Hi, we need our own single-stage, oil-sealed rotary vane vacuum pump. It's for the dealers who fit out small workshops with clamping tables and degassing pots. They wait weeks for imported pumps, and I expect to sell 1,500 a year. It has to pump at least 35 m³/h and get down to 0.1 mbar. It handles air, with some water vapour from damp work, all day in a room anywhere from 12 to 40 °C. There's no cooling water. People work right beside it, so no oil haze from the exhaust, and a 12 mm test finger must not reach anything that turns. If the power goes, neither air nor oil may run back into the chamber.

It stands under a bench shelf: 660 long, 340 wide and 300 mm high at most, motor included, and no more than 55 kg. They move it with a single-hook hoist. Both ports are G1 1/4 female. Use the motor we stock: 1.1 kW, 1,440 rpm, three-phase, IEC 90 with the small B14 flange (140 across, 95 spigot, four M8 on a 115 circle, 24 × 50 shaft). It is 250 long behind the flange and weighs about 15 kg. Routine service happens where the pump stands. They'll unscrew the pipes, but they won't shift the pump.

Factory cost should stay under €700 with the motor. We're a machine shop that lives on castings, and two fitters will build these by hand. Any tool has to pay for itself within two years' output.

**Design reasoning**

## What the brief asks of the machine

- **Displacement.** 35 m³/h at 1,440 rpm is 0.41 litres a turn. I aim at 0.48, because some gas slips past the vanes.
- **Torque.** 1,100 W / (2π × 24 rev/s) = 7.3 N·m.
- **Tank pressure.** A clogged mist filter must not burst the tank. A bypass at 0.6 bar sets the load on tank and covers.
- **Rotor side load.** At worst 1.6 bar across the rotor: 0.16 MPa × 92 × 90 mm = 1.3 kN, shared by two bearings.
- **Heat.** Nearly all 1,100 W ends in the air. At a 20 K rise that takes 1,100 / (1.2 × 1,005 × 20) = 0.046 m³/s, or 165 m³/h.

## Getting motor, stage and tank under the shelf

| Choice | Taken | Alternative, and why it loses |
|---|---|---|
| Drive | Motor in line, through a coupling in a bell | Belt, with the motor alongside: 308 + 180 = 488 mm wide, over 340. Rotor on the motor's own shaft: the motor's bearings would then set a 0.04 mm gap |
| Tank | Beside the stage | On the stage's free end: 595 + 96 = 691 mm long, over 660 |
| Vane slots | 18 mm beside the axis | Radial: a 36 mm vane with 6 mm of oil room puts the slot floor 4 mm from the axis and nearly cuts the shaft away |
| Oil supply | Drawn in by the vacuum | Gear pump: another drive and more machined parts against a €700 target |
| Outer cover | Folded steel | Moulded: a tool for a cover 390 mm long is hard to repay over 3,000 pieces |

The outermost sizes are 595 × 308 × 267 mm. The length runs from grille to motor cowl, the width from shroud to oil plugs, and the height to the terminal box lid.

## A rotor that nearly touches its bore

The bore is 110 mm and the stage 90 mm long, with the rotor 9 mm off centre. Each of three cells holds 0.16 litres: 3 × 0.16 × 1,440 × 60 = 41 m³/h. The vanes are phenolic laminate, 42 mm high, and travel 19 mm. Over half of each stays in its slot. Spin and oil push them out, so they need no springs.

Inlet and outlet are parted by a 0.04 mm gap along one line. Ordinary drilling tolerances on a cylinder and two covers would use that up. So the fitter lays the rotor on a 0.04 mm shim, tightens the covers, and only then reams the dowel holes. The price is that cylinder and covers stay a matched set.

The rotor runs in needle bearings on hardened inner rings. A polyurethane spider takes the torque at about 18 mm radius: 7,300 / 18 / 3 = 135 N on each of the three arms that are loaded at a time. It floats endwise, so the motor cannot push the rotor against a cover.

## Letting gas out, and nothing back in

**Outlet.** A 0.3 mm spring-steel reed covers three 12 mm holes. It lies in a well close to the bore, which keeps the dead room to 3 × 113 mm² × 13 mm = 4.4 cm³. A curved stop limits its bending: 190,000 × 0.3 / (2 × 152) = 190 MPa. A baffle dams the well so that oil covers the holes.

**Inlet.** A light disc floats on a soft spring at the height of its seat. The spring rate is 0.0105 N/mm. If the disc floats 0.3 mm high, it opens at 0.3 × 0.0105 N / 908 mm² = 3.5 Pa, or 0.035 mbar. At shutdown the returning pressure shuts it. The fitter must adjust each spring's length.

**Damp gas.** A 1 mm jet lets about 0.4 m³/h of air into a cell already cut off from the inlet, which helps the reed to open before vapour condenses. That is only 0.4 / 41 = 1% of the swept volume: how much vapour it can carry is to be worked out, and the jet widened if that is too little. It is always open, so nobody can forget it. It may cost some end vacuum.

## Oil and mist

The tank stands at or above atmosphere and the stage under vacuum, so oil flows by itself. It goes through a spin-on filter, the drive-end bearing, the slot roots and the fan-end bearing to a metering groove. I estimate 0.8 litres a minute, still to be tested.

Gas enters the tank below the cartridge's deck, climbs at the back and passes a glass-fibre cartridge on its way to the front. The cartridge is drawn out forwards through the exhaust cover's opening. A return pipe sucks the caught oil back.

## Moving 165 m³/h past fins, but no fingers

A 170 mm fan on the rotor's free end turns in a steel ring between two grilles. It blows over the cylinder's fins and out through vents and the open underside. Grille slots are 8 and 10 mm wide, and vents 10.5 mm. The front grille has no centre hole. The fan's screw turns 12 mm behind its front face, and through an 11.5 mm hole the test finger's tapered tip, or a thinner finger, could touch it. Leaving the hole out costs the fan only 1 cm² of opening.

The shroud must come off over an inlet that stays put. With the inlet pipe and roof screw off and two hem screws slackened, it slides 11 mm forward, rises 28, steps 11 to the right and draws off forwards.

## What each piece is made of, at 1,500 a year

The mass limit settles the tank's metal. Its walls take about 1.8 litres of metal, and the covers, bell and inlet about 1 litre more. In iron that adds 2.8 × 4.5 = 13 kg, which makes 59 kg.

| Pieces | Material | Process | What it asks of the shape |
|---|---|---|---|
| Cylinder, end covers | Cast iron | Sand cast, machined, ground | 1° draft, 2.5 mm stock |
| Tank | Aluminium A356 | Sand cast round one core | Windows that carry the core |
| Tank covers, inlet, bell | Aluminium A356 | Gravity die cast, machined | 2° draft, 1.5 mm stock |
| Rotor | Steel C45 | Turned, slotted, ground | Open slots |
| Vanes | Phenolic laminate | Milled | Tip rounded from one side |
| Reed, leaf spring | Spring steel 301 | Laser cut; leaf spring bent | Round roots on the reed |
| Reed stop, baffle | Steel DC01 | Laser cut; stop rolled | Flat blanks |
| Shroud, grille, fan guard | Steel DC01 | Laser cut, bent or rolled, welded | One bend radius on the shroud |
| Rear grille, foot bracket | Steel S235 | Laser cut; bracket bent | Holes clear of the bend |
| Coupling hubs, valve disc | Aluminium 6061-T6 | Turned; jaws milled | Room for the cutter |
| Posts, filter nipple | Steel 11SMnPb30 | Turned from hexagon bar | Thread reliefs |
| Ballast valve | Brass C360 | Turned, milled | Bar sizes |
| Pipes | Copper | Bent | 12 mm radius, straight ends |
| Fan | PA6-GF30 | Injection moulded | Even walls, no overlapping blades |
| Spider | PU rubber | Pressed in a two-plate mould | Straight pull |
| Gaskets | Aramid paper, 1 mm | Steel-rule die | Simple outlines |
| Inlet valve's facing | FKM rubber | Steel-rule die | A plain ring |
| Inlet and ballast springs | Stainless steel 304 | Coiled | Closed ends |

**Bought:** motor, needle bearings and rings, double-lip seals, O-rings, shaft key, ballast ball, inlet screen, mist cartridge, oil filter, sight glass, plugs, banjo fittings, lifting eye, back-pressure gauge, feet and fasteners.

## Order on the fitters' bench

1. Cylinder, drive cover, rotor and vanes, fan cover; shim, ream and dowel; then the shaft seals.
2. Reed, stop, baffle, tank, cartridge, tank covers, oil filter and pipes.
3. Pump-side hub, spider, bell, bracket, feet, motor with its hub.
4. Rear grille with guard, then fan.
5. Inlet spring and disc, adjusted; housing, screen and flange; ballast valve.
6. Posts and spacers, shroud, port caps. The lifting eye goes loose into the box.

## Check against the brief

| Target | Verdict |
|---|---|
| 35 m³/h | Swept volume 41 m³/h; real pumping speed to be tested |
| 0.1 mbar | To be tested, with the ballast open |
| Water vapour | Ballast fitted; to be tested |
| 12–40 °C, no water | Air cooled; hot running and cold starting to be tested |
| No oil haze | Cartridge fitted; to be tested. Once clogged, its bypass lets haze out: a back-pressure gauge must be added |
| 12 mm finger | Met: slots and vents are 10.5 mm wide at most, and the front grille is closed in front of the fan's screw. Above the open underside, the fan's ring ends 3 mm from that grille, and the bell's holes are 10 mm |
| Nothing runs back | Inlet valve fitted; to be tested |
| 660 × 340 × 300 mm | Met: 595 × 308 × 267 |
| 55 kg | Met: 46 kg |
| One-hook lifting | M8 thread on a post for an eye; how level the pump hangs is to be tested. A DIN 580 M8 eye, good for 140 kg straight up, comes with each pump, or someone would hang 46 kg on whatever hook fits. It is unscrewed again after the lift, as it would pin the shroud |
| G1 1/4 ports, stock motor | Met: both ports are tapped 41.91 × 2.309 mm; bell and hub fit the 140 flange, 95 spigot, four M8 on 115 and 24 × 50 shaft |
| Service in place | Met for oil, which needs a tray under 18 mm high, for the filter, 27 mm clear of the motor cowl, and for the cartridge, 60 mm through a 65 mm opening, once the exhaust pipe is off. Missed for the inlet screen under a 300 mm shelf: flange and screws must rise 39 mm, which is all the room there is. The screen must become narrow enough to lift out through the inlet port, with the flange left on; how it is held over the throat is to be worked out |
| €700 | Not costed; served by the pumpless oil circuit, folded cover and modest tools. Parts and hours are to be priced before release |
| Tools repaid in two years | Not costed; served by sand moulds, gravity dies and laser-cut sheet. Each tool's price must first be set against its saving over 3,000 pumps |
| Two fitters, 1,500 a year | Not shown: 750 pumps each; the hours per pump are to be worked out |

Weak spots, all still open:

- The front grille is open over only a third of the fan's swept area. The cooling air needs 0.046 / 0.0066 = 7 m/s through its slots. Whether the fan has the pressure for that is to be worked out; if not, the grille needs more slots.
- The shroud clears the inlet by only about half a millimetre as it comes off. Sheet and casting tolerances can use that up, so the roof window must grow rearward.
- The inlet faces up and ends 39 mm below a 300 mm shelf, so its pipe may have to pass through the shelf. Question to the buyer: may the shelf have a hole there? If not, the port must face sideways, and the shroud needs another way off and the screen another way out.

The model that follows doesn't yet have the narrower screen, the back-pressure gauge, the longer roof window, a sideways port or the loose lifting eye. I'm holding its release for the screen, gauge and window, and the inlet flange's die until the buyer has answered.

design.py (build123d, millimetres) builds the pieces and their assembly, and ends with product, the parts list, where each made piece names the folder of its shop programs. Its other words: bodies: what moves as one, the first standing still; joins: how the copies of a body hold; joints: a tree, each at 0 in the pose drawn; holds_by: the pair that keeps a setting, or hand, or load; loose: taken away before the rest moves; stops: copies that meet at the end of a range; followers: pushed along until they touch; springs: their two ends; order: each copy with the way it comes from, and how far; show: about six seconds of the product at work; limbs: a latch, tab or flap that bends as part of its piece; yearly: how many are made in a year; spec: the ratings, loads, sizes and flows of such a product; fills: oil, gas, sand, potting or vacuum in a vessel, not drawn; tolerances: datums, sizes and fits that matter, by piece. Part 1 of 3:

FILE: design.py
"""Single-stage oil-sealed rotary vane vacuum pump: 40 m3/h, 1.1 kW, 1440 rpm."""
from collections import namedtuple
from math import copysign, cos, degrees, radians, sin, sqrt, tan

from build123d import *


X, Y, Z = Vector(1, 0, 0), Vector(0, 1, 0), Vector(0, 0, 1)
Holes = namedtuple("Holes", "at out depth d pitch", defaults=[0])  # mouths, and the way they face; tapped if they have a pitch


def polar(r, angle, about=(0, 0)):
    return about[0] + r * cos(radians(angle)), about[1] + r * sin(radians(angle))


def square(side):
    return [(i * side / 2, j * side / 2) for i in (-1, 1) for j in (-1, 1)]


def level(z, points=((0, 0),)):
    return [(x, y, z) for x, y in points]


# Threads (diameter, pitch), seals and casting
M5, M6, M8, M12, M6_FINE, M8_FINE, M20_FINE = (5, 0.8), (6, 1), (8, 1.25), (12, 1.75), (6, 0.75), (8, 1), (20, 1.5)
PORT, GLASS_THREAD, FILTER_THREAD = (41.91, 2.309), (26.44, 1.814), (19.05, 1.588)  # ISO 228 G1 1/4 and G3/4; 3/4-16 UNF
CORD, GROOVE_W, GROOVE_DEPTH, LEAD_IN, LEAD_ANGLE = 3, 4, 2.3, 1.5, 30
WASHER_M5, WASHER_M8, SMALL_WASHER_M8, NUT_M8 = (5.3, 10, 1), (8.4, 16, 1.6), (8.4, 15, 1.6), (8, 13, 6.8)
GASKET_T = 1
SAND_DRAFT, DIE_DRAFT, SAND_STOCK, DIE_STOCK, BLEND = 1, 2, 2.5, 1.5, 3
DIAGONALS = (45, 135, 225, 315)

# Shroud: x across and z up from the shaft, y back from the grille
AXIS_Z = 130
SHROUD_W, SHROUD_H, SHROUD_L, SHROUD_CORNER, SHEET, SHROUD_BEND = 205, 215, 390, 25, 1.5, 1.5
SKIRT_L, ROOF_EDGE, HEM_EDGE, HEM_X = 25, -75, 60, 66  # the left wall ends well before the tank's covers, and the underside is open
SLOT_RINGS, SLOT_W, SLOT_L = [(16 * n, 4 * n) for n in range(1, 6)], 8, 15.5  # rings: radius, slots; the middle stays closed, as the fan's screw turns behind it
VENT, VENT_PITCH, VENT_GRID, VENT_Y = 10.5, 15, (9, 4), 352.5
ROOF_WINDOW, WINDOW_Y, LIFT_HOLE, NOTCH_W = (82, 90), 162, 22, 13  # the collar of a DIN 580 M8 eye passes the roof and seats on its post
UNHOOK, SHROUD_LIFT, KEYHOLE = 11, 28, (6, 12)  # it slides forward off the slack hem screws, rises over the inlet and steps aside off the spacers
SPACER_L, SPACER_STUD = 30, 8
SPACER_TAP = Holes(level(SPACER_L), Z, 12, *M5)

# Pump stage: x across, y up, z along the shaft toward the grille
STAGE_Y, STAGE_L, BORE, OFFSET, SEAL_LINE = 158, 90, 110, 9, 135  # three cells of 0.16 litres: 41 m3/h
END, BORE_AT = STAGE_L / 2, polar(OFFSET, SEAL_LINE + 180)
ROTOR_D, ROTOR_L = BORE - 2 * (OFFSET + 0.04), STAGE_L - 0.1
VANE_ANGLES, VANE_SLOT, SLOT_OFF, SLOT_ROOT = (90, 210, 330), 5, 18, -6  # the slots pass beside the shaft, and leave the oil over 6 of room under a vane
VANE_H, TIP_R = 42, 8  # over half of a vane stays in its slot
VANE_T, VANE_L = VANE_SLOT - 0.1, STAGE_L - 0.2  # laminate grows in hot oil
TIP_OFF = SLOT_OFF - VANE_T / 2
BARREL_R, EAR_CIRCLE, EAR_R, STAGE_RING = 67, 70, 10, 120
FIN_R, FIN_T, FIN_ANGLES = 86, 7, (-22.5, -7.5, 7.5, 22.5, 255, 270, 285)
BOLTS = [polar(EAR_CIRCLE, a, BORE_AT) for a in DIAGONALS]
DOWELS = [polar(EAR_CIRCLE, SEAL_LINE + a, BORE_AT) for a in (-45, 45)]
INLET_PAD, INLET_FACE, TANK_FACE, NUT_FACE = (-39, 48), 72, -72, -60
PAD_SPAN, CHEST_SPAN, NUT_SPAN, STUDS = (-90, 76), (-66, 53), (-69, 56), [(y, z) for y in (-80, 66) for z in (-30, 30)]
FOOT_D, FOOT_H, FOOT_STUD, FOOT_X, FOOT_Y, LEG_W, LEDGE_SPAN, LEDGE_H = 25, 15, 12, 50, 187, 19, (57, 74), 20
SOLE, LEDGE = FOOT_H - AXIS_Z, SPACER_L + SHEET - SHROUD_H / 2
POCKET_D, POCKET_W, POCKET_AT = 80, 22, polar(22, 66, BORE_AT)  # two crescents keep the inlet open until the cell is at its largest
REED_Y, REED_ROW, REED_L, REED_W, REED_T, REED_HEEL = -30, (-19, 0, 19), 43, 17, 0.3, 7
REED_FACE, WELL_SPAN, WELL_W, WELL_R = -58, (-41, 30), 58, 6.5  # the reed lies in a well close to the bore
STOP_T, STOP_W, STOP_KNEE, STOP_ANGLE, STOP_R = 2, 2 * REED_ROW[-1] + REED_W, 20, 9, 150  # on this curve the reed bears 190 MPa
BAFFLE_T, BAFFLE_W, BAFFLE_Y, BAFFLE_SPAN = 2.5, 64, -48, (-6, 68)  # it dams the well, so that oil covers the outlets
CYLINDER_BOLTS = [Holes(level(s * END, BOLTS), s * Z, 18, *M8) for s in (1, -1)]
CYLINDER_DOWELS = [Holes(level(s * END, DOWELS), s * Z, 10, 6) for s in (1, -1)]  # H7, drilled and reamed through the covers once the rotor's gap is set
TOOLING = [Holes(level(s * END, [(FOOT_X, -72), (NUT_FACE, 42)]), s * Z, END, 8) for s in (1, -1)]  # for the milling fixture
SUCTION = Holes([(0, INLET_FACE, z) for z in (-16.5, 16.5)], Y, 30, 20)
GUIDE = Holes([(0, INLET_FACE, 0)], Y, 26, 6)
OUTLETS = Holes([(TANK_FACE, REED_Y + REED_L, z) for z in REED_ROW], -X, 36, 12)
REED_TAPS, BAFFLE_TAPS = (Holes([(x, y, z) for z in REED_ROW], -X, 9, *M5) for x, y in ((REED_FACE, REED_Y), (TANK_FACE, BAFFLE_Y)))
REED_HOLES = Holes([(0, y, BAFFLE_T) for y in REED_ROW], Z, BAFFLE_T, 5.5)
STUD_HOLES = Holes([(TANK_FACE, y, z) for y, z in STUDS], -X, 16, 9)
FOOT_TAP = Holes([(FOOT_X, SOLE, STAGE_Y - FOOT_Y)], -Y, 14, *M8)
HEM_TAPS = Holes([(HEM_X, LEDGE, z) for z in (-5, 35)], -Y, 10, *M5)

# End covers, from the running face outward
COVER_T, HUB_H, SPIGOT_H, SPIGOT_D, HUB_R, LOBE_R, PLATE_T = 14, 36, 40, 48, 29, 9, 15.6
LOBES, SPIGOT_PLAY = [polar(33, a) for a in DIAGONALS], 0.04
BEARING, LIP_SEAL, SLEEVE = (30, 37, 20), (30, 42, 8), (25, 30, 38.5)  # bore, outside, width; the seal's oversize is left out
SHAFT_WAY = Holes(level(SPIGOT_H), Z, SPIGOT_H, 33)
BEARING_SEAT = Holes(level(SPIGOT_H), Z, 34, BEARING[1] - 0.02)  # N7, for a drawn cup
SEAL_SEAT = Holes(level(SPIGOT_H), Z, 12, LIP_SEAL[1])
SEAT_MOUTHS = [(SEAL_SEAT.d, SPIGOT_H), (BEARING_SEAT.d, SPIGOT_H - SEAL_SEAT.depth)]
ROOT_RECESS = Holes(level(0), -Z, 3, 56)  # joins the roots of the slots: the oil that one vane drives out follows the next
COVER_SEATS = Holes(level(PLATE_T, BOLTS), Z, PLATE_T - COVER_T, 16)
COVER_BOLTS = Holes(level(COVER_T, BOLTS), Z, COVER_T, 9)
COVER_DOWELS = Holes(level(PLATE_T, DOWELS), Z, PLATE_T, CYLINDER_DOWELS[0].d)
LOBE_TAPS = Holes(level(HUB_H, LOBES), Z, 18, *M8)
GUARD_TAPS = Holes(level(HUB_H, LOBES), Z, 10, *M5)
CELL_PORT = polar(57, 252)
BALLAST_PORT = Holes(level(0, [CELL_PORT]), -Z, 4, 1)  # always open: 0.4 m3/h of air
RETURN_PORT = Holes([(-CELL_PORT[1], -CELL_PORT[0], 0)], -Z, 4, 0.8)  # the drive end's casting is turned over about the sealing line

# Oil enters behind the drive end's seal and runs through that bearing, the slots' roots and the fan end's bearing to the groove
FEED_R, FEED_Z, FEED_BOSS, DRAIN_TILT, OIL_GROOVE = 48, 26.5, 17, 30, (2, 0.8)
OIL_WAY = [polar(r, SEAL_LINE + 180) for r in (34, 50)]  # at the widest cell, which stays under the tank's pressure even with the inlet open
FEED_WAY = [Holes([(FEED_R, 0, FEED_Z)], X, *size) for size in ((8.5, *M8_FINE), (31, 5))]
DRAIN_OUT = Vector(*polar(sin(radians(DRAIN_TILT)), SEAL_LINE + 180), -cos(radians(DRAIN_TILT)))
DRAIN_WAY = Holes([Vector(OIL_WAY[0]) + DRAIN_OUT * 2], DRAIN_OUT, 37, 4)

# Shaft, coupling, bell and fan
SHAFT_D, KEY_W, KEY_H, KEY_L, KEY_FLOOR, KEYWAY_TOP = 24, 8, 7, 20, 8, 15.3  # IEC 90 shaft end, DIN 6885 key
MOTOR_Y, MOTOR_SHAFT_L, FLANGE_D, MOTOR_SPIGOT = 345, 50, 140, 95  # IEC 90 B14 flange
MOTOR_BOLTS = [polar(115 / 2, a) for a in DIAGONALS]
COUPLING_D, COUPLING_L, JAW_H, JAW_BORE, JAW_GAP, JAW_LEAD, ARM_W = 46, 26, 12, 28, 14, 2.5, 8
HUB_DEPTH, HUB_LIP = 24, 20  # each hub's lip bottoms on the end of its shaft
SPIDER_T = JAW_GAP - 1.5  # it floats, so that the motor cannot push the rotor endwise
SET_TAP, SET_L = Holes([(COUPLING_D / 2, 0, HUB_DEPTH / 2)], X, 14, *M6), 8
SHAFT_GAP = JAW_GAP + 2 * (COUPLING_L - HUB_DEPTH)
DRIVE_END, SLEEVE_END = STAGE_Y - MOTOR_Y + MOTOR_SHAFT_L + SHAFT_GAP, ROTOR_L / 2 + SLEEVE[2]
KEY_Z, SLEEVE_SEAT, SHAFT_END_D = DRIVE_END + HUB_DEPTH / 2, SLEEVE[0] + 0.01, SHAFT_D - 0.02  # k5 under the inner rings
FAN_Z, FAN_D, FAN_H, FAN_HUB, FAN_BOSS_L, FAN_WALL, BLADES = 124, 170, 28, 64, 14, 2.5, 7
FAN_BORE, FAN_FLAT, FAN_PLAY = 16, 6.5, 0.2
BLADE = ((28, 21), (87, 54))  # distance from the axis and width, at root and tip
BLADE_SPAN, FAN_BLEND = (3.5, 20.5), FAN_WALL / 2  # the hub stands past the blades, to take the fillets of their roots
FAN_END = FAN_Z + FAN_BOSS_L - 0.1  # the washer nips the boss, then seats on the shaft
FAN_TAP = Holes(level(FAN_END), Z, 14, *M6)
GUARD_BORE, GUARD_L = FAN_D + 4, 70  # a ring round the blades, from just behind the grille to the rear grille
BACK_T, BACK_EYE, BACK_RINGS, BACK_SLOTS, BACK_SLOT_W = 2.5, SPIGOT_D + 0.5, range(40, 80, 13), 4, 10
BACK_BOLTS = Holes(level(BACK_T, LOBES), Z, BACK_T, 5.5)
BELL_L, BELL_R, BELL_WALL, BELL_FLANGE, BELL_FLOOR = MOTOR_Y - STAGE_Y - END - HUB_H, 50, 5, 11, 9
POST_X, POST_YS, POST_L, POST_AF, POST_STUD = -17, (252, 280), 35, 22, 20
RIB_TOP, RIB_START = SHROUD_H / 2 - SHEET - POST_L, 40
POST_TAP = Holes(level(POST_L), Z, 16, *M8)
BELL_RECESS = Holes(level(0), -Z, 4, MOTOR_SPIGOT)
BELL_BORE = Holes(level(BELL_L), Z, BELL_FLOOR + 1, SPIGOT_D)
BELL_SEATS = [Holes(level(BELL_FLANGE + 5, MOTOR_BOLTS), Z, 5, 16), Holes(level(BELL_L - BELL_FLOOR - 5, LOBES), -Z, 5, 16)]
BELL_BOLTS = [Holes(level(BELL_L, LOBES), Z, BELL_FLOOR + 1, 9), Holes(level(0, MOTOR_BOLTS), -Z, BELL_FLANGE, 9)]
BELL_POSTS = Holes([(POST_X, RIB_TOP, MOTOR_Y - y) for y in POST_YS], Y, 23, *M12)
BELL_VENTS = [Holes([(s * BELL_R, 0, MOTOR_SHAFT_L + z) for z in (-HUB_DEPTH / 2, SHAFT_GAP + HUB_DEPTH / 2)], s * X, 14, 10) for s in (1, -1)]  # pass a key, but no finger
BRACKET_T, BRACKET_W, BRACKET_L, BRACKET_H, LUG_END = 4, 70, 70, 43, -99  # from a lug of the bell to the foot under the motor
LUG_TAPS = Holes([(x, -85, 0) for x in (-20, 20)], -Z, BELL_FLANGE + 4, *M8)
BRACKET_BOLTS = Holes([(BRACKET_T, x, y - SOLE) for x, y, _ in LUG_TAPS.at], X, BRACKET_T, 9)
BRACKET_FOOT = Holes([(55, 0, 0)], -Z, BRACKET_T, 9)

# Motor, from its flange face backward
MOTOR_L, FRAME_R, MOTOR_FIN_R, COWL_R, COWL_START, COWL_BARREL = 250, 68, 85, 90, 155, 50
BOX_AT, BOX_W, LID_W, LID_Y, GLAND_Y = 95, 92, 106, 125, 111
MOTOR_TAPS = Holes(level(0, MOTOR_BOLTS), Z, 15, *M8)

# Inlet
INLET_W, INLET_R, INLET_H, INLET_BOSS, INLET_TOP, INLET_SEAT, CORNER_R = 75, 6, 24, 54, 29, 16, 7
INLET_BOLTS, PORT_CORE = square(58), 36
HOUSING_H, CHAMBER_H, INLET_RING, THROAT = 30, 24, 61, 34
DISC_D, DISC_T, DISC_BOSS, DISC_DROP, STEM_L, STEM_D = 40, 1.5, 9, 7, 36, 5.9
FACING_T, NECK_D, BUTTON_D, BUTTON_H = 1.5, 8, 10, 1.5
COLLAR_D, COLLAR_Z = 18.5, -3.5  # centres the spring
DISC_Z = CHAMBER_H - FACING_T
DISC_STOP = DISC_DROP - DISC_Z
INLET_SPRING = dict(wire=0.5, outer=20, active_coils=7, free_length=34.4, fitted_length=DISC_Z - DISC_T)  # bears just the disc's weight at the seat; returning gas presses the disc tight
INLET_TAPS = Holes([(x, INLET_FACE, z) for x, z in INLET_BOLTS], Y, 11, *M6)
CHAMBER = Holes(level(0), -Z, CHAMBER_H, 54)
VALVE_THROAT = Holes(level(HOUSING_H), Z, HOUSING_H - CHAMBER_H, THROAT)
SCREEN_SEAT = Holes(level(HOUSING_H), Z, 1, 50)
HOUSING_BOLTS = Holes(level(HOUSING_H, INLET_BOLTS), Z, HOUSING_H, 6.6)
FLANGE_BOLTS = Holes(level(INLET_SEAT, INLET_BOLTS), Z, INLET_SEAT, 6.6)

# Gas ballast valve
BALLAST_X, BALLAST_Z, BALLAST_AF, BALLAST_L, BALLAST_STUD, BALLAST_WAY, BALL_D = -72, 223, 10, 20, 10, 2.5, 4
JET_STUD, JET_COLLAR, JET_NECK, JET_HEAD = 7.5, 1.5, (5, 3.5), (7, 6.5)  # neck and head: diameter, top
BALLAST_NECK = (8.5, BALLAST_L - 2.5)  # diameter, foot
HOLDER_W, HOLDER_L, HOLDER_H, HOLDER_EAR = 12, 22, 26, 10
BALLAST_TAP = Holes(level(BALLAST_L), Z, 9, *M6_FINE)
BALL_ROOM = Holes(level(BALLAST_L), Z, 16.5, 5.25)
HOLDER_TAP = Holes(level(0), Z, 11.5, *M8_FINE)
HOLDER_WAY = [Holes(level(-HOLDER_H), -Z, *size) for size in ((9, 6.1), (HOLDER_H / 2, 4))]
HOLDER_BOLTS = Holes([(HOLDER_W / 2, HOLDER_EAR, z) for z in (-6, -20)], X, HOLDER_W, 5.5)
BALL_Z = BALLAST_L - JET_STUD - sqrt(BALL_D**2 - BALLAST_WAY**2) / 2
BALLAST_SPRING = dict(wire=0.2, outer=3.2, active_coils=12, free_length=7.5, fitted_length=6)  # opens at 0.13 bar

# Tank, with 1.3 litres of oil at mid-glass: x from its middle, y from its front face, z from the floor
TANK_X, TANK_Y, TANK_W, TANK_L, TANK_H, TANK_Z, TANK_CORNER = -136, 89, 96, 332, 240, 137, 9
RIB_Y, RIB_PITCH, RIBS, RIB_T, RIB_H, RIB_L = 165, 24.5, 11, 5, 8, 33
EXHAUST_Z, EXHAUST_W, EXHAUST_T, EXHAUST_BOSS, EXHAUST_TOP, COVER_R = 205, 82, 17, 56, 22, 7
SUMP_Z, SUMP_W, SUMP_T, SUMP_BLOCK, SUMP_TOP, GLASS_AT = 67.5, 94, 16, (80, 52), 32, (-21, 3)
FIN_SPAN, FIN_LEVELS = (70, 310), (38, 56, 74, 92)
TANK_WALL, END_WALL, DECK_Z, BULKHEAD_Y, BULKHEAD_T = 6, 18, 166, 265, 12
TANK_STOCK, CORE_PRINT, PLUG_BOSS, SUMP_HOLLOWS = 3.5, 35, 28, (((76, 68), 9), ((72, 38), 20))
EXHAUST_WINDOW, SUMP_WINDOW, REAR_WINDOW, VALVE_WINDOW, VALVE_Y = 65, 64, (62, 208), (68, 86), -14
REAR_T, FILTER_Y, FILTER_BOSS, FILTER_FACE, GALLERY_Z, LUG_FACE = 7.5, -81, 76, 34, 9, -51
PAD_X, PAD_Y, PLUG_X = TANK_FACE - GASKET_T - TANK_X, STAGE_Y - TANK_Y, -TANK_W / 2 - 8
PIPE_D, PIPE_WALL, PIPE_BEND, PIPE_FALL, EYE_T, EYE_SOCKET, COPPER_T = 6, 1, 12, 25, 10, 9, 1.5
EYE_OFF = COPPER_T + EYE_T / 2
PIPE_PLANE = END + COVER_T + EYE_OFF
EXHAUST_BOLTS = Holes(level(EXHAUST_T, square(67)), Z, EXHAUST_T, 5.5)
SUMP_BOLTS = Holes(level(SUMP_T, square(81)), Z, SUMP_T, 5.5)
REAR_BOLTS = Holes(level(REAR_T, [(x, y) for x in (-40.5, 40.5) for y in (-108, -36, 36, 108)]), Z, REAR_T, 6.6)
SUMP_SEATS, REAR_SEATS = (Holes([(x, y, z + 1) for x, y, z in h.at], Z, 1, d) for h, d in ((SUMP_BOLTS, 16), (REAR_BOLTS, 12)))
GLASS_TAP = Holes(level(SUMP_TOP, [GLASS_AT]), Z, 17, *GLASS_THREAD)
NIPPLE_TAP = Holes([(0, FILTER_Y, FILTER_FACE)], Z, 24.5, *FILTER_THREAD)
FILTER_FEED = Holes(level(FILTER_FACE, [polar(22, a, (0, FILTER_Y)) for a in (225, 315)]), Z, FILTER_FACE, 8)
GALLERY = [Holes([(LUG_FACE, FILTER_Y, GALLERY_Z)], -X, *size) for size in ((8.5, *M8_FINE), (45, 4))]
TANK_FRONT = Holes([(x, 0, z + y) for h, z in ((EXHAUST_BOLTS, EXHAUST_Z), (SUMP_BOLTS, SUMP_Z)) for x, y, _ in h.at], -Y, 13.5, *M5)
TANK_REAR = Holes([(x, TANK_L, TANK_Z + y) for x, y, _ in REAR_BOLTS.at], Y, 13.5, *M6)
TANK_STUDS = Holes([(PAD_X, PAD_Y + z, AXIS_Z + y) for y, z in STUDS], X, 14, *M8)
TANK_RETURN = [Holes([(PAD_X, PAD_Y + PIPE_PLANE + 35, DECK_Z + 3)], X, *size) for size in ((8.5, *M8_FINE), (30, 4))]
HOLDER_SEAT = Vector(BALLAST_X - HOLDER_W / 2 - TANK_X, PAD_Y - PIPE_PLANE + HOLDER_EAR, BALLAST_Z - HOLDER_H / 2)
TANK_HOLDER = Holes([(HOLDER_SEAT.X, HOLDER_SEAT.Y, BALLAST_Z + z) for _, _, z in HOLDER_BOLTS.at], X, 10, *M5)
TANK_PLUGS = Holes([(PLUG_X, 29, z) for z in (32.5, 133)], -X, 22, *M20_FINE)  # the drain's sill is level with the sump's floor
TANK_FOOT = Holes([(0, 110, FOOT_H)], -Z, 14, *M8)
CARTRIDGE_SEAT = Holes([(0, BULKHEAD_Y + BULKHEAD_T + 1, EXHAUST_Z)], Y, BULKHEAD_T + 2, 32.5)
FUNNEL, RING_AT, RING_DEPTH = 4, 8, 2.5
RAIL_X, RAIL_SPAN, RAIL_GAP, RAIL_RAMP = 15, (32, 248), 1.2, 20  # two rails lead the cartridge to its seat
CARTRIDGE_D, CARTRIDGE_L, NIPPLE_AF, NIPPLE_HEX, NIPPLE_ROOT, NIPPLE_END, NIPPLE_BORE = 60, 250, 22, 4, 22, 16, 12
CARTRIDGE_TAP = Holes(level(CARTRIDGE_L), Z, 11, *M5)
LEAF_T, LEAF_W, LEAF_BEND, LEAF_KNEE, LEAF_ANGLE, LEAF_FREE = 0.5, 24, 2.5, 6, 35, 8  # the cover presses it 3 flatter, with 65 N

# Middle lines of the bent sheets, as (x, z)
SIDE, ROOF, SLANT = (SHROUD_W - SHEET) / 2, (SHROUD_H - SHEET) / 2, SHROUD_CORNER - SHEET * (1 - sqrt(0.5))
SHROUD_LINE = [(SLANT - SIDE, -ROOF), (-SIDE, SLANT - ROOF), (-SIDE, ROOF - SLANT), (SLANT - SIDE, ROOF), (SIDE - SLANT, ROOF),
               (SIDE, ROOF - SLANT), (SIDE, SLANT - ROOF), (SIDE - SLANT, -ROOF), (HEM_EDGE, -ROOF)]
STOP_LINE = [(-REED_HEEL, STOP_T / 2), (STOP_KNEE, STOP_T / 2), polar(31, STOP_ANGLE, (STOP_KNEE, STOP_T / 2))]
BRACKET_LINE = [(BRACKET_T / 2, BRACKET_H), (BRACKET_T / 2, BRACKET_T / 2), (BRACKET_L, BRACKET_T / 2)]
LEAF_TIP = polar((BULKHEAD_Y - CARTRIDGE_L + GASKET_T - LEAF_T * (1 + cos(radians(LEAF_ANGLE))) / 2) / sin(radians(LEAF_ANGLE)), LEAF_ANGLE, (LEAF_KNEE, LEAF_T / 2))
LEAF_LINE = [(-LEAF_TIP[0], LEAF_TIP[1]), (-LEAF_KNEE, LEAF_T / 2), (LEAF_KNEE, LEAF_T / 2), LEAF_TIP]


def facing(at, out, x=None):
    return Location(Plane(at, x_dir=x, z_dir=out))


def mouths(place, holes, lift=0):
    """The place of each hole's mouth on a placed piece."""
    return [place * facing(at, holes.out) * Pos(0, 0, lift) for at in holes.at]


# Places in the product
SHROUD = Pos(0, 0, AXIS_Z)
STAGE, MOTOR = (facing((0, y, AXIS_Z), -Y, X) for y in (STAGE_Y, MOTOR_Y))
COVERS = [STAGE * Pos(0, 0, END), STAGE * facing((0, 0, -END), -Z, -Y)]
HUBS = [STAGE * facing((0, 0, DRIVE_END + HUB_DEPTH), -Z, X), MOTOR * Pos(0, 0, MOTOR_SHAFT_L - HUB_DEPTH)]
REED = STAGE * facing((REED_FACE, REED_Y, 0), -X, Y)
INLET = Pos(0, STAGE_Y, AXIS_Z + INLET_FACE)
BALLAST = Pos(BALLAST_X, STAGE_Y - PIPE_PLANE, BALLAST_Z)
TANK = Pos(TANK_X, TANK_Y, 0)
EXHAUST, SUMP = (TANK * facing((0, -GASKET_T, z), -Y, X) for z in (EXHAUST_Z, SUMP_Z))
REAR = TANK * facing((0, TANK_L + GASKET_T, TANK_Z), Y, -X)
CARTRIDGE = TANK * facing((0, BULKHEAD_Y, EXHAUST_Z), -Y, X)
UNDER_COVER = Pos(0, 0, -GASKET_T)
POSTS = mouths(MOTOR, BELL_POSTS)
BRACKET = facing((0, MOTOR_Y, FOOT_H), Z, Y)


def riser(y, x, z):
    """A line from the cell port out to x, then up to z."""
    port = Vector(CELL_PORT[0], y, AXIS_Z + CELL_PORT[1])
    return [port, Vector(x, y, port.Z + (port.X - x) * tan(radians(PIPE_FALL))), Vector(x, y, z)]


# Pipe runs from eye to eye, and the face under each banjo
FEED_EYE, FILTER_EYE = mouths(COVERS[1], FEED_WAY[0], EYE_OFF)[0].position, mouths(REAR, GALLERY[0], EYE_OFF)[0].position
RETURN_EYE = mouths(TANK, TANK_RETURN[0], EYE_OFF)[0].position
FEED_RUN = [FEED_EYE, *(Vector(eye.X, FEED_EYE.Y + 45, eye.Z) for eye in (FEED_EYE, FILTER_EYE)), FILTER_EYE]
RETURN_RUN = [*riser(STAGE_Y + PIPE_PLANE, RETURN_EYE.X, RETURN_EYE.Z), RETURN_EYE]
BALLAST_RUN = riser(STAGE_Y - PIPE_PLANE, BALLAST_X, BALLAST_Z - HOLDER_H + HOLDER_WAY[0].depth + EYE_SOCKET)
BANJOS = [facing(run[0] - out * EYE_OFF, out, run[1] - run[0])
          for run, out in ((FEED_RUN, -Z), (FEED_RUN[::-1], X), (BALLAST_RUN, -Y), (RETURN_RUN, Y), (RETURN_RUN[::-1], X))]


# Features, used inside a BuildPart

def rod(d, z0, z1, mode=Mode.ADD):
    with Locations((0, 0, (z0 + z1) / 2)):
        Cylinder(d / 2, abs(z1 - z0), mode=mode)


def bore(d, z0, z1):
    rod(d, z0, z1, Mode.SUBTRACT)


def cone(d0, d1, z0, z1, mode=Mode.ADD):
    add(Solid.make_cone(d0 / 2, d1 / 2, abs(z1 - z0), Plane((0, 0, z0), z_dir=Z * (z1 - z0))), mode=mode)


def hexagon(af, z0, z1, mode=Mode.ADD):
    add(Solid.extrude(Face(Wire.make_polygon(level(z0, [polar(af / sqrt(3), 60 * k) for k in range(6)]))), Z * (z1 - z0)), mode=mode)


def drill(*sets):
    for holes in sets:
        with Locations(*mouths(Pos(), holes)):
            bore(holes.d, 0, -holes.depth)
            if holes.pitch:
                bore(holes.d - holes.pitch, 0, -holes.depth - 2 * holes.pitch)


def relief(size):
    """Diameter and width of the groove in which a thread runs out."""
    return round(size[0] - 1.5 * size[1], 1), round(4 * size[1]) / 2


def stud(size, shoulder, tip):
    d, w = relief(size)
    rod(d, shoulder, tip)
    with BuildPart() as threaded:
        rod(size[0], shoulder + copysign(w, tip - shoulder), tip)
        chamfer(flat_at(threaded, tip).edges(), (size[0] - d) / 2)
    add(threaded.part)


def mill_off(x=(-500, 500), y=(-500, 500), z=(-500, 500)):
    with Locations(tuple(sum(span) / 2 for span in (x, y, z))):
        Box(*(abs(b - a) for a, b in (x, y, z)), mode=Mode.SUBTRACT)


def face_to(z0, z1):
    mill_off(z=(-500, z0))
    mill_off(z=(z1, 500))


def ring_grooves(d, points):
    with Locations(*points):
        add(tube(d - GROOVE_W, d + GROOVE_W, 2 * GROOVE_DEPTH).moved(Pos(0, 0, -GROOVE_DEPTH)), mode=Mode.SUBTRACT)


def flat_at(part, z):
    return part.faces().filter_by(Plane.XY).filter_by_position(Axis.Z, z - 0.01, z + 0.01).sort_by(SortBy.AREA)[-1]


def blend_roots(r, *faces):
    """Fillets the foot of all that stands on these faces."""
    fillet([edge for face in faces for wire in face.inner_wires() for edge in wire.edges()], r)


def patch(x, y):
    """A rectangle between two x and two y, inside a BuildSketch."""
    with Locations((sum(x) / 2, sum(y) / 2)):
        Rectangle(x[1] - x[0], y[1] - y[0])


def round_corners(sketch, r):
    """Rounds every sharp corner of a sketch's outline."""
    edges = sketch.face().outer_wire().order_edges()
    sharp = [b @ 0 for a, b in zip([edges[-1], *edges], edges) if (a % 1).get_angle(b % 0) > 5]
    fillet([v for v in sketch.vertices() if any((Vector(v) - p).length < 0.01 for p in sharp)], r)


def tube(inside, outside, length):
    with BuildPart() as p:
        rod(outside, 0, length)
        bore(inside, 0, length)
    return p.part


def folded(line, t, bend, y0, y1):
    """Sheet bent along a middle line in XZ, from y0 to y1."""
    with BuildPart() as p:
        with BuildSketch(Plane.XZ.offset(-y1)):
            with BuildLine():
                FilletPolyline(*line, radius=bend + t / 2)
            trace(line_width=t)
        extrude(amount=y1 - y0, dir=-Y)
    return p.part


# Pump stage

def cylinder_casting():
    with BuildPart() as p:
        with BuildSketch() as outline:
            with Locations(BORE_AT):
                Circle(BARREL_R)
                for angle in FIN_ANGLES:
                    Rectangle(FIN_R, FIN_T, rotation=angle, align=(Align.MIN, Align.CENTER))
            with Locations(BOLTS[0], BOLTS[3]):
                Circle(EAR_R + 1)
            patch(INLET_PAD, (0, INLET_FACE + SAND_STOCK))  # inlet pad
            patch((NUT_FACE, 0), CHEST_SPAN)  # valve chest
            patch((TANK_FACE - SAND_STOCK, NUT_FACE + SAND_STOCK), PAD_SPAN)  # tank flange
            patch((FOOT_X - LEG_W / 2, FOOT_X + LEG_W / 2), (SOLE - SAND_STOCK, -30))  # leg
            patch((FOOT_X, LEDGE_SPAN[1]), (LEDGE - SAND_STOCK, LEDGE + LEDGE_H))  # ledge for the shroud's spacers
            round_corners(outline, 2.5)
        extrude(amount=END + SAND_STOCK, taper=SAND_DRAFT)
        mirror(about=Plane.XY)
    return p.part


def make_cylinder():
    with BuildPart() as p:
        add(cylinder_casting())
        face_to(-END, END)
        mill_off(x=(-500, TANK_FACE))
        mill_off(x=INLET_PAD, y=(INLET_FACE, 500))
        mill_off(y=(-500, SOLE))
        mill_off(x=(LEDGE_SPAN[0], 500), y=(-500, LEDGE))
        for span in ((NUT_SPAN[1], 500), (-500, NUT_SPAN[0])):  # seats of the tank nuts
            mill_off(x=(NUT_FACE, NUT_FACE + 10), y=span)
        with Locations(BORE_AT):
            bore(BORE, -END, END)
        with Locations(*[(*POCKET_AT, z) for _, _, z in SUCTION.at]):
            Cylinder(POCKET_D / 2, POCKET_W, mode=Mode.SUBTRACT)
        with BuildSketch(Plane.YZ.offset(TANK_FACE)), Locations((sum(WELL_SPAN) / 2, 0)):
            RectangleRounded(WELL_SPAN[1] - WELL_SPAN[0], WELL_W, WELL_R)
        extrude(amount=REED_FACE - TANK_FACE, mode=Mode.SUBTRACT)
        ring_grooves(STAGE_RING, [(*BORE_AT, END), (*BORE_AT, -END)])
        drill(*CYLINDER_BOLTS, *CYLINDER_DOWELS, *TOOLING, SUCTION, GUIDE, INLET_TAPS, OUTLETS, REED_TAPS, BAFFLE_TAPS, STUD_HOLES, FOOT_TAP, HEM_TAPS)
    return p.part


def end_cover_casting():
    with BuildPart() as p:
        with BuildSketch(Plane.XY.offset(-SAND_STOCK)) as plate:
            with Locations(BORE_AT):
                Circle(BARREL_R)
            with Locations(*BOLTS, *DOWELS):
                Circle(EAR_R)
            round_corners(plate, 5)
        extrude(amount=SAND_STOCK + PLATE_T, taper=SAND_DRAFT)
        with BuildSketch(Plane.XY.offset(PLATE_T)) as hub:
            Circle(HUB_R)
            with Locations(*LOBES):
                Circle(LOBE_R)
            patch((0, LOBES[0][0] + LOBE_R), (-LOBES[0][1], LOBES[0][1]))
            patch((0, FEED_R + SAND_STOCK), (-FEED_BOSS / 2, FEED_BOSS / 2))  # boss for the oil feed
            round_corners(hub, 4)
        extrude(amount=SPIGOT_H + SAND_STOCK - PLATE_T, taper=SAND_DRAFT)
        blend_roots(BLEND, flat_at(p, PLATE_T))
    return p.part


def banjo_port(jet):
    """Seat and thread of the banjo over a jet."""
    at = [jet.at[0][:2]]
    return Holes(level(COVER_T + 5, at), Z, 5, 16), Holes(level(COVER_T, at), Z, 8.5, *M8_FINE)


def end_cover(jet, lobe_taps):
    with BuildPart() as p:
        add(end_cover_casting())
        face_to(0, HUB_H)
        rod(SPIGOT_D - SPIGOT_PLAY, HUB_H, SPIGOT_H)
        drill(SHAFT_WAY, BEARING_SEAT, SEAL_SEAT, ROOT_RECESS, COVER_SEATS, COVER_BOLTS, COVER_DOWELS, lobe_taps, jet, *banjo_port(jet))
        for d, z in SEAT_MOUTHS:
            cone(d + 2 * LEAD_IN * tan(radians(LEAD_ANGLE)), d, z, z - LEAD_IN, Mode.SUBTRACT)
    return p.part


def make_fan_end_cover():
    with BuildPart() as p:
        add(end_cover(BALLAST_PORT, GUARD_TAPS))
        drill(DRAIN_WAY)
        with BuildSketch():  # meters about 0.8 litres a minute of hot oil into the cells
            SlotArc(Edge.make_line(*OIL_WAY), OIL_GROOVE[0])
        extrude(amount=OIL_GROOVE[1], dir=Z, mode=Mode.SUBTRACT)
    return p.part


def make_drive_end_cover():
    with BuildPart() as p:
        add(end_cover(RETURN_PORT, LOBE_TAPS))
        mill_off(x=(FEED_R, 500), z=(FEED_Z - FEED_BOSS / 2, 500))
        drill(*FEED_WAY)
    return p.part


def make_rotor():
    with BuildPart() as p:
        rod(ROTOR_D, -ROTOR_L / 2, ROTOR_L / 2)
        with Locations(*[Rot(0, 0, a) * Pos(SLOT_ROOT, SLOT_OFF) for a in VANE_ANGLES]):
            Box(ROTOR_D, VANE_SLOT, ROTOR_L, align=(Align.MIN, Align.CENTER, Align.CENTER), mode=Mode.SUBTRACT)
        rod(SLEEVE_SEAT, -SLEEVE_END, SLEEVE_END)
        for side in (1, -1):
            cone(SLEEVE_SEAT, SHAFT_END_D, side * SLEEVE_END, side * (SLEEVE_END + LEAD_IN))
        rod(SHAFT_END_D, DRIVE_END, FAN_Z)
        rod(FAN_BORE - FAN_PLAY, FAN_Z, FAN_END)
        chamfer([flat_at(p, z).outer_wire().edge() for z in (DRIVE_END, FAN_END)], 0.5)
        mill_off(x=(FAN_FLAT - FAN_PLAY / 2, 500), z=(FAN_Z, 500))
        add(make_key().moved(facing((KEY_FLOOR, 0, KEY_Z), X, Z)), mode=Mode.SUBTRACT)
        drill(FAN_TAP)
    return p.part


def make_vane():
    with BuildPart() as p:
        with BuildSketch(Plane.YZ):  # the tip is rounded to one side, as it meets the bore at a slant
            with Locations((-TIP_R, -VANE_T / 2)):
                Circle(TIP_R)
            patch((-VANE_H, -TIP_R), (-VANE_T, VANE_T))
            Rectangle(2 * VANE_H, VANE_T, mode=Mode.INTERSECT)
        extrude(amount=VANE_L / 2, both=True)
    return p.part


def vane_reach(angle):
    """How far out along its slot a vane's tip stands when it touches the bore."""
    along, across = polar(OFFSET, SEAL_LINE + 180 - angle)
    return along + sqrt((BORE / 2 - TIP_R)**2 - (TIP_OFF - across)**2) + TIP_R


def make_reed():
    with BuildPart() as p:
        with BuildSketch() as blank:
            RectangleRounded(2 * REED_HEEL, STOP_W, 2)
            with Locations(*[(REED_L, y) for y in REED_ROW]):
                Circle(REED_W / 2)
                Rectangle(REED_L, REED_W, align=(Align.MAX, Align.CENTER))
            round_corners(blank, 0.9)
        extrude(amount=REED_T)
        drill(REED_HOLES)
    return p.part


def make_reed_stop():
    with BuildPart() as p:
        add(folded(STOP_LINE, STOP_T, STOP_R, -STOP_W / 2, STOP_W / 2))
        drill(REED_HOLES)
    return p.part


def make_baffle():
    with BuildPart() as p:
        with BuildSketch() as plate:
            patch(BAFFLE_SPAN, (-BAFFLE_W / 2, BAFFLE_W / 2))
            fillet(plate.vertices(), BLEND)
        extrude(amount=BAFFLE_T)
        drill(REED_HOLES)
    return p.part


# Inlet and gas ballast

def inlet_housing_casting():
    with BuildPart() as p:
        with BuildSketch(Plane.XY.offset(-DIE_STOCK)):
            RectangleRounded(INLET_W + 2, INLET_W + 2, INLET_R + 1)
        extrude(amount=HOUSING_H + 2 * DIE_STOCK, taper=DIE_DRAFT)
        for d, depth in ((CHAMBER.d, CHAMBER_H), (THROAT, HOUSING_H + 2 * DIE_STOCK)):
            with BuildSketch(Plane.XY.offset(-DIE_STOCK)):
                Circle(d / 2 - DIE_STOCK)
            extrude(amount=depth, taper=DIE_DRAFT, mode=Mode.SUBTRACT)
        fillet(flat_at(p, CHAMBER_H - DIE_STOCK).outer_wire().edges(), 2)
    return p.part


def make_inlet_housing():
    with BuildPart() as p:
        add(inlet_housing_casting())
        face_to(0, HOUSING_H)
        ring_grooves(INLET_RING, level(0) + level(HOUSING_H))
        drill(CHAMBER, VALVE_THROAT, SCREEN_SEAT, HOUSING_BOLTS)
    return p.part


def port_casting(side, corner, height, boss, top, bevel=0):
    """A square flange with a round boss, cored for a G1 1/4 port."""
    with BuildPart() as p:
        with BuildSketch(Plane.XY.offset(-DIE_STOCK)):
            RectangleRounded(side, side, corner)
        extrude(amount=height + DIE_STOCK, taper=DIE_DRAFT)
        if bevel:
            chamfer(flat_at(p, height).edges(), bevel)
        with BuildSketch(Plane.XY.offset(height)):
            Circle(boss / 2)
        extrude(amount=top + DIE_STOCK - height, taper=DIE_DRAFT)
        blend_roots(2, flat_at(p, height))
        with BuildSketch(Plane.XY.offset(-DIE_STOCK)):
            Circle(PORT_CORE / 2)
        extrude(amount=top + 2 * DIE_STOCK, taper=DIE_DRAFT, mode=Mode.SUBTRACT)
    return p.part


def inlet_flange_casting():
    return port_casting(INLET_W, INLET_R, INLET_H, INLET_BOSS, INLET_TOP, bevel=3)


def make_inlet_flange():
    with BuildPart() as p:
        add(inlet_flange_casting())
        face_to(0, INLET_TOP)
        bore(PORT[0], 0, INLET_TOP)  # G1 1/4 inlet
        with BuildSketch(Plane.XY.offset(INLET_SEAT)):  # open corners for the screw heads
            with Locations(*square(2 * INLET_BOLTS[-1][0] + 2 * CORNER_R)):
                RectangleRounded(4 * CORNER_R, 4 * CORNER_R, CORNER_R)
        extrude(amount=INLET_H, mode=Mode.SUBTRACT)
        drill(FLANGE_BOLTS)
    return p.part


def make_valve_disc():
    with BuildPart() as p:
        rod(DISC_D, -DISC_T, 0)
        rod(COLLAR_D, COLLAR_Z, 0)
        rod(DISC_BOSS, DISC_STOP, 0)
        rod(STEM_D, -STEM_L, 0)
        rod(NECK_D, 0, FACING_T)
        rod(BUTTON_D, FACING_T, FACING_T + BUTTON_H)  # the facing is stretched over this button
    return p.part


def make_valve_facing():
    return tube(NECK_D - 0.3, DISC_D, FACING_T)


def coil(wire, outer, fitted_length, **_):
    return tube(outer - 2 * wire, outer, fitted_length)


def make_inlet_spring():
    return coil(**INLET_SPRING)


def make_ballast_spring():
    return coil(**BALLAST_SPRING)


def make_ballast_body():
    with BuildPart() as p:
        hexagon(BALLAST_AF, 0, BALLAST_NECK[1])
        rod(*BALLAST_NECK, BALLAST_L)
        stud(M8_FINE, 0, -BALLAST_STUD)
        drill(BALLAST_TAP, BALL_ROOM)
        Hole(BALLAST_WAY / 2)
    return p.part


def make_ballast_holder():
    with BuildPart() as p:
        with Locations((0, HOLDER_EAR / 2, -HOLDER_H / 2)):
            Box(HOLDER_W, HOLDER_L, HOLDER_H)
        drill(HOLDER_TAP, *HOLDER_WAY, HOLDER_BOLTS)
    return p.part


def make_ballast_jet():
    with BuildPart() as p:
        hexagon(BALLAST_AF, 0, JET_COLLAR)
        stud(M6_FINE, 0, -JET_STUD)
        rod(*JET_NECK, JET_COLLAR)
        rod(*JET_HEAD, JET_NECK[1])
        Hole(BALLAST_WAY / 2)
    return p.part


# Tank and oil circuit

def tank_casting():
    """The tank's outside; it parts at x = 0."""
    wall, outer, top = Plane.YZ.offset(TANK_W / 2), Plane.YZ.offset(-TANK_W / 2).reverse(), TANK_Z + TANK_H / 2 - TANK_CORNER - 1
    drain, fill = TANK_PLUGS.at
    with BuildPart() as p:
        with BuildSketch(Plane.YZ):
            patch((-TANK_STOCK, TANK_L + TANK_STOCK), (TANK_Z - TANK_H / 2, TANK_Z + TANK_H / 2))
        extrude(amount=TANK_W / 2, taper=SAND_DRAFT)
        chamfer(p.faces().sort_by(Axis.X)[-1].edges().filter_by(Axis.Y), TANK_CORNER)
        with BuildSketch(Plane.YZ):  # pad for the foot
            with Locations((TANK_FOOT.at[0][1], FOOT_H + SAND_STOCK)):
                Rectangle(FOOT_D + 5, 4 * SAND_STOCK)
        extrude(amount=FOOT_D / 2 + 2, taper=SAND_DRAFT)
        mirror(about=Plane.YZ)
        with BuildSketch(wall):  # pad for the cylinder and boss for the oil return
            with Locations((PAD_Y, AXIS_Z + sum(PAD_SPAN) / 2)):
                RectangleRounded(STAGE_L - 1, PAD_SPAN[1] - PAD_SPAN[0], COVER_R)
            with Locations(TANK_RETURN[0].at[0][1:]):
                Circle(10)
        extrude(amount=PAD_X + SAND_STOCK - TANK_W / 2, taper=2 * SAND_DRAFT)
        with BuildSketch(wall), Locations((HOLDER_SEAT.Y, HOLDER_SEAT.Z)):  # boss for the ballast holder
            SlotOverall(HOLDER_H + 1, HOLDER_W, rotation=90)
        extrude(amount=HOLDER_SEAT.X + SAND_STOCK - TANK_W / 2, taper=2 * SAND_DRAFT)
        with BuildSketch(outer):  # boss of the fill plug
            with Locations((fill[1], -fill[2])):
                Circle(PLUG_BOSS / 2)
            with Locations(*[(sum(FIN_SPAN) / 2, -z) for z in FIN_LEVELS]):  # cooling ribs
                SlotOverall(FIN_SPAN[1] - FIN_SPAN[0], TANK_WALL)
        extrude(amount=SAND_STOCK - PLUG_X - TANK_W / 2, taper=2 * SAND_DRAFT)
        blend_roots(2, *p.faces().filter_by(Plane.YZ).sort_by(SortBy.AREA)[-2:])
        with BuildSketch(Plane.YZ.offset(PLUG_X - SAND_STOCK)), Locations(drain[1:]):  # boss of the drain plug, across the bevel
            Circle(PLUG_BOSS / 2)
        extrude(amount=SAND_STOCK - PLUG_X - TANK_W / 2 + TANK_CORNER, taper=-SAND_DRAFT)
        with BuildPart():  # ribs toward the pump, their tops in line with the bevel
            with BuildSketch(wall), Locations((RIB_Y, top - RIB_L / 2)), GridLocations(RIB_PITCH, 0, RIBS, 1):
                Rectangle(RIB_T, RIB_L)
            extrude(amount=RIB_H, taper=2 * SAND_DRAFT)
            split(bisect_by=Plane((TANK_W / 2, 0, top), z_dir=X + Z), keep=Keep.BOTTOM)
    return p.part


def cartridge_rails():
    crown = EXHAUST_Z - DECK_Z - sqrt(((CARTRIDGE_D + TANK_WALL) / 2 + RAIL_GAP)**2 - RAIL_X**2)
    with BuildPart() as p:
        with BuildSketch(Plane.XZ.offset(-RAIL_SPAN[1])) as section:
            patch((-2 * RAIL_X, 2 * RAIL_X), (DECK_Z - TANK_WALL + 1, DECK_Z))
            with Locations((0, DECK_Z + crown / 2)), GridLocations(2 * RAIL_X, 0, 2, 1):
                SlotCenterToCenter(crown, TANK_WALL, rotation=90)
            round_corners(section, 2)
        extrude(amount=RAIL_SPAN[1])
        split(bisect_by=Plane((0, RAIL_SPAN[0], DECK_Z), z_dir=Z.rotate(Axis.X, RAIL_RAMP)), keep=Keep.BOTTOM)
    return p.part


def tank_core():
    """Sump, riser and filter chamber, with the windows that carry the core."""
    floor, roof = TANK_Z - TANK_H / 2 + TANK_WALL, TANK_Z + TANK_H / 2 - TANK_WALL
    with BuildPart() as p:
        with BuildSketch(Plane.YZ):
            patch((END_WALL, BULKHEAD_Y), (DECK_Z, roof))
            patch((END_WALL, TANK_L - END_WALL), (floor, DECK_Z - TANK_WALL))
            patch((BULKHEAD_Y + BULKHEAD_T, TANK_L - END_WALL), (floor, roof))
        extrude(amount=TANK_W / 2 - TANK_WALL, both=True)
        fillet(p.edges(), TANK_CORNER - 1)
        add(cartridge_rails(), mode=Mode.SUBTRACT)
        with Locations(TANK_FOOT.at[0]):  # metal round the foot's thread
            Cone(14, 8, 22, align=(Align.CENTER, Align.CENTER, Align.MIN), mode=Mode.SUBTRACT)
        with Locations(facing((0, BULKHEAD_Y, EXHAUST_Z), Y)):  # lead-in for the cartridge's O-ring
            Cone(CARTRIDGE_SEAT.d / 2 + FUNNEL, CARTRIDGE_SEAT.d / 2 - FUNNEL, 2 * FUNNEL, align=(Align.CENTER, Align.CENTER, Align.MIN))
        with BuildSketch(Plane.XZ):
            with Locations((0, EXHAUST_Z)):
                Circle(EXHAUST_WINDOW / 2)
            with Locations((0, SUMP_Z)):
                RectangleRounded(SUMP_WINDOW, SUMP_WINDOW, COVER_R)
        with BuildSketch(Plane.XZ.offset(-TANK_L)), Locations((0, TANK_Z)):
            RectangleRounded(*REAR_WINDOW, COVER_R)
        with BuildSketch(Plane.XZ.offset(-BULKHEAD_Y)), Locations((0, EXHAUST_Z)):
            Circle(CARTRIDGE_SEAT.d / 2 - SAND_STOCK)
        with BuildSketch(Plane.YZ.offset(PAD_X)), Locations((PAD_Y, AXIS_Z + VALVE_Y)):
            RectangleRounded(*VALVE_WINDOW, BLEND + 2)
        extrude(amount=CORE_PRINT, both=True)
    return p.part


def make_tank():
    with BuildPart() as p:
        add(tank_casting())
        add(tank_core(), mode=Mode.SUBTRACT)
        for beyond in (dict(y=(-500, 0)), dict(y=(TANK_L, 500)), dict(x=(PAD_X, 500)), dict(x=(-500, PLUG_X)), dict(z=(0, FOOT_H))):
            mill_off(**beyond)
        mill_off(x=(HOLDER_SEAT.X, 500), y=(0, HOLDER_SEAT.Y + HOLDER_W / 2))
        drill(TANK_FRONT, TANK_REAR, TANK_STUDS, TANK_HOLDER, *TANK_RETURN, TANK_PLUGS, TANK_FOOT, CARTRIDGE_SEAT)
    return p.part


def exhaust_cover_casting():
    return port_casting(EXHAUST_W + 1, COVER_R, EXHAUST_T + DIE_STOCK, EXHAUST_BOSS + 2 * DIE_STOCK, EXHAUST_TOP)


def make_exhaust_cover():
    with BuildPart() as p:
        add(exhaust_cover_casting())
        face_to(0, EXHAUST_T)
        rod(EXHAUST_BOSS, EXHAUST_T, EXHAUST_TOP)
        bore(PORT[0], 0, EXHAUST_TOP)  # G1 1/4 exhaust
        drill(EXHAUST_BOLTS)
    return p.part


def sump_cover_casting():
    with BuildPart() as p:
        with BuildSketch(Plane.XY.offset(-DIE_STOCK)) as plate:  # notched beside its four ears
            RectangleRounded(SUMP_W, SUMP_W, COVER_R - 0.5)
            with GridLocations(SUMP_W + 6, SUMP_BLOCK[1] + 8, 2, 2):
                Circle(6, mode=Mode.SUBTRACT)
            round_corners(plate, BLEND)
        extrude(amount=DIE_STOCK + SUMP_T + 1, taper=DIE_DRAFT)
        with BuildSketch(Plane.XY.offset(SUMP_T + 1)):
            RectangleRounded(*SUMP_BLOCK, BLEND + 1)
        extrude(amount=SUMP_TOP + DIE_STOCK - SUMP_T - 1, taper=DIE_DRAFT)
        blend_roots(2, flat_at(p, SUMP_T + 1))
        for size, depth in SUMP_HOLLOWS:
            with BuildSketch(Plane.XY.offset(-DIE_STOCK)):
                RectangleRounded(*size, COVER_R + 3)
            extrude(amount=DIE_STOCK + depth, taper=DIE_DRAFT, mode=Mode.SUBTRACT)
            fillet(flat_at(p, depth).outer_wire().edges(), 2)
    return p.part


def make_sump_cover():
    with BuildPart() as p:
        add(sump_cover_casting())
        face_to(0, SUMP_TOP)
        drill(SUMP_SEATS, SUMP_BOLTS, GLASS_TAP)
    return p.part


def tank_end():
    with BuildSketch() as s:
        Rectangle(TANK_W, TANK_H - 1)
        chamfer(s.vertices(), TANK_CORNER)
        fillet(s.vertices(), 2)
    return s.sketch


def filter_cover_casting():
    with BuildPart() as p:
        with BuildSketch(Plane.XY.offset(-DIE_STOCK)):
            add(tank_end())
        extrude(amount=DIE_STOCK + REAR_T + 1, taper=DIE_DRAFT)
        with BuildSketch(Plane.XY.offset(REAR_T + 1)), Locations((0, FILTER_Y)):  # seat of the spin-on filter
            Circle(FILTER_BOSS / 2)
        extrude(amount=FILTER_FACE + DIE_STOCK - REAR_T - 1, taper=DIE_DRAFT)
        blend_roots(BLEND, flat_at(p, REAR_T + 1))
        with BuildSketch(Plane.XY.offset(-DIE_STOCK)), Locations((LUG_FACE - DIE_STOCK, FILTER_Y)):  # lug round the oil gallery
            RectangleRounded(30, 22, BLEND, align=(Align.MIN, Align.CENTER))
        extrude(amount=DIE_STOCK + 2 * GALLERY_Z, taper=DIE_DRAFT)
    return p.part


def make_filter_cover():
    with BuildPart() as p:
        add(filter_cover_casting())
        face_to(0, FILTER_FACE)
        mill_off(x=(-500, LUG_FACE))
        drill(REAR_SEATS, REAR_BOLTS, NIPPLE_TAP, FILTER_FEED, *GALLERY)
    return p.part


def make_filter_nipple():
    with BuildPart() as p:
        hexagon(NIPPLE_AF, 0, NIPPLE_HEX)
        stud(FILTER_THREAD, 0, -NIPPLE_ROOT)
        stud(FILTER_THREAD, NIPPLE_HEX, NIPPLE_HEX + NIPPLE_END)  # 3/4-16 UNF for the spin-on filter
        Hole(NIPPLE_BORE / 2)
    return p.part


def make_leaf_spring():
    with BuildPart() as p:
        add(folded(LEAF_LINE, LEAF_T, LEAF_BEND, -LEAF_W / 2, LEAF_W / 2))
        Hole(REED_HOLES.d / 2)
    return p.part

def gasket(outline, window, points, d):
    with BuildPart() as p:
        with BuildSketch():
            add(outline)
            add(window, mode=Mode.SUBTRACT)
            with Locations(*[at[:2] for at in points]):
                Circle(d / 2, mode=Mode.SUBTRACT)
        extrude(amount=GASKET_T)
    return p.part


def make_exhaust_gasket():
    return gasket(RectangleRounded(EXHAUST_W, EXHAUST_W, COVER_R), Circle(EXHAUST_WINDOW / 2), EXHAUST_BOLTS.at, EXHAUST_BOLTS.d)


def make_sump_gasket():
    return gasket(RectangleRounded(SUMP_W, SUMP_W, COVER_R - 0.5), RectangleRounded(*SUMP_HOLLOWS[0][0], COVER_R + 3), SUMP_BOLTS.at, SUMP_BOLTS.d)


def make_filter_cover_gasket():
    return gasket(tank_end(), RectangleRounded(*REAR_WINDOW, COVER_R), REAR_BOLTS.at, REAR_BOLTS.d)


def make_tank_gasket():
    outline = Pos(sum(PAD_SPAN) / 2, 0) * RectangleRounded(PAD_SPAN[1] - PAD_SPAN[0], STAGE_L - 2, COVER_R)
    return gasket(outline, Pos(VALVE_Y, 0) * RectangleRounded(*VALVE_WINDOW, BLEND + 2, rotation=90), STUDS, STUD_HOLES.d)


def pipe_line(run):
    """A run without what the fittings take at its ends, about its first eye."""
    first, last = (a + (b - a).normalized() * EYE_SOCKET for a, b in (run[:2], run[:-3:-1]))
    return [point - run[0] for point in (first, *run[1:-1], last)]


def pipe(run):
    line = pipe_line(run)
    with BuildPart() as p:
        with BuildLine():
            FilletPolyline(*line, radius=PIPE_BEND)
        with BuildSketch(Plane(line[0], z_dir=line[1] - line[0])):
            Circle(PIPE_D / 2)
            Circle(PIPE_D / 2 - PIPE_WALL, mode=Mode.SUBTRACT)
        sweep()
    return p.part


def make_feed_pipe():
    return pipe(FEED_RUN)


def make_return_pipe():
    return pipe(RETURN_RUN)


def make_ballast_pipe():
    return pipe(BALLAST_RUN)
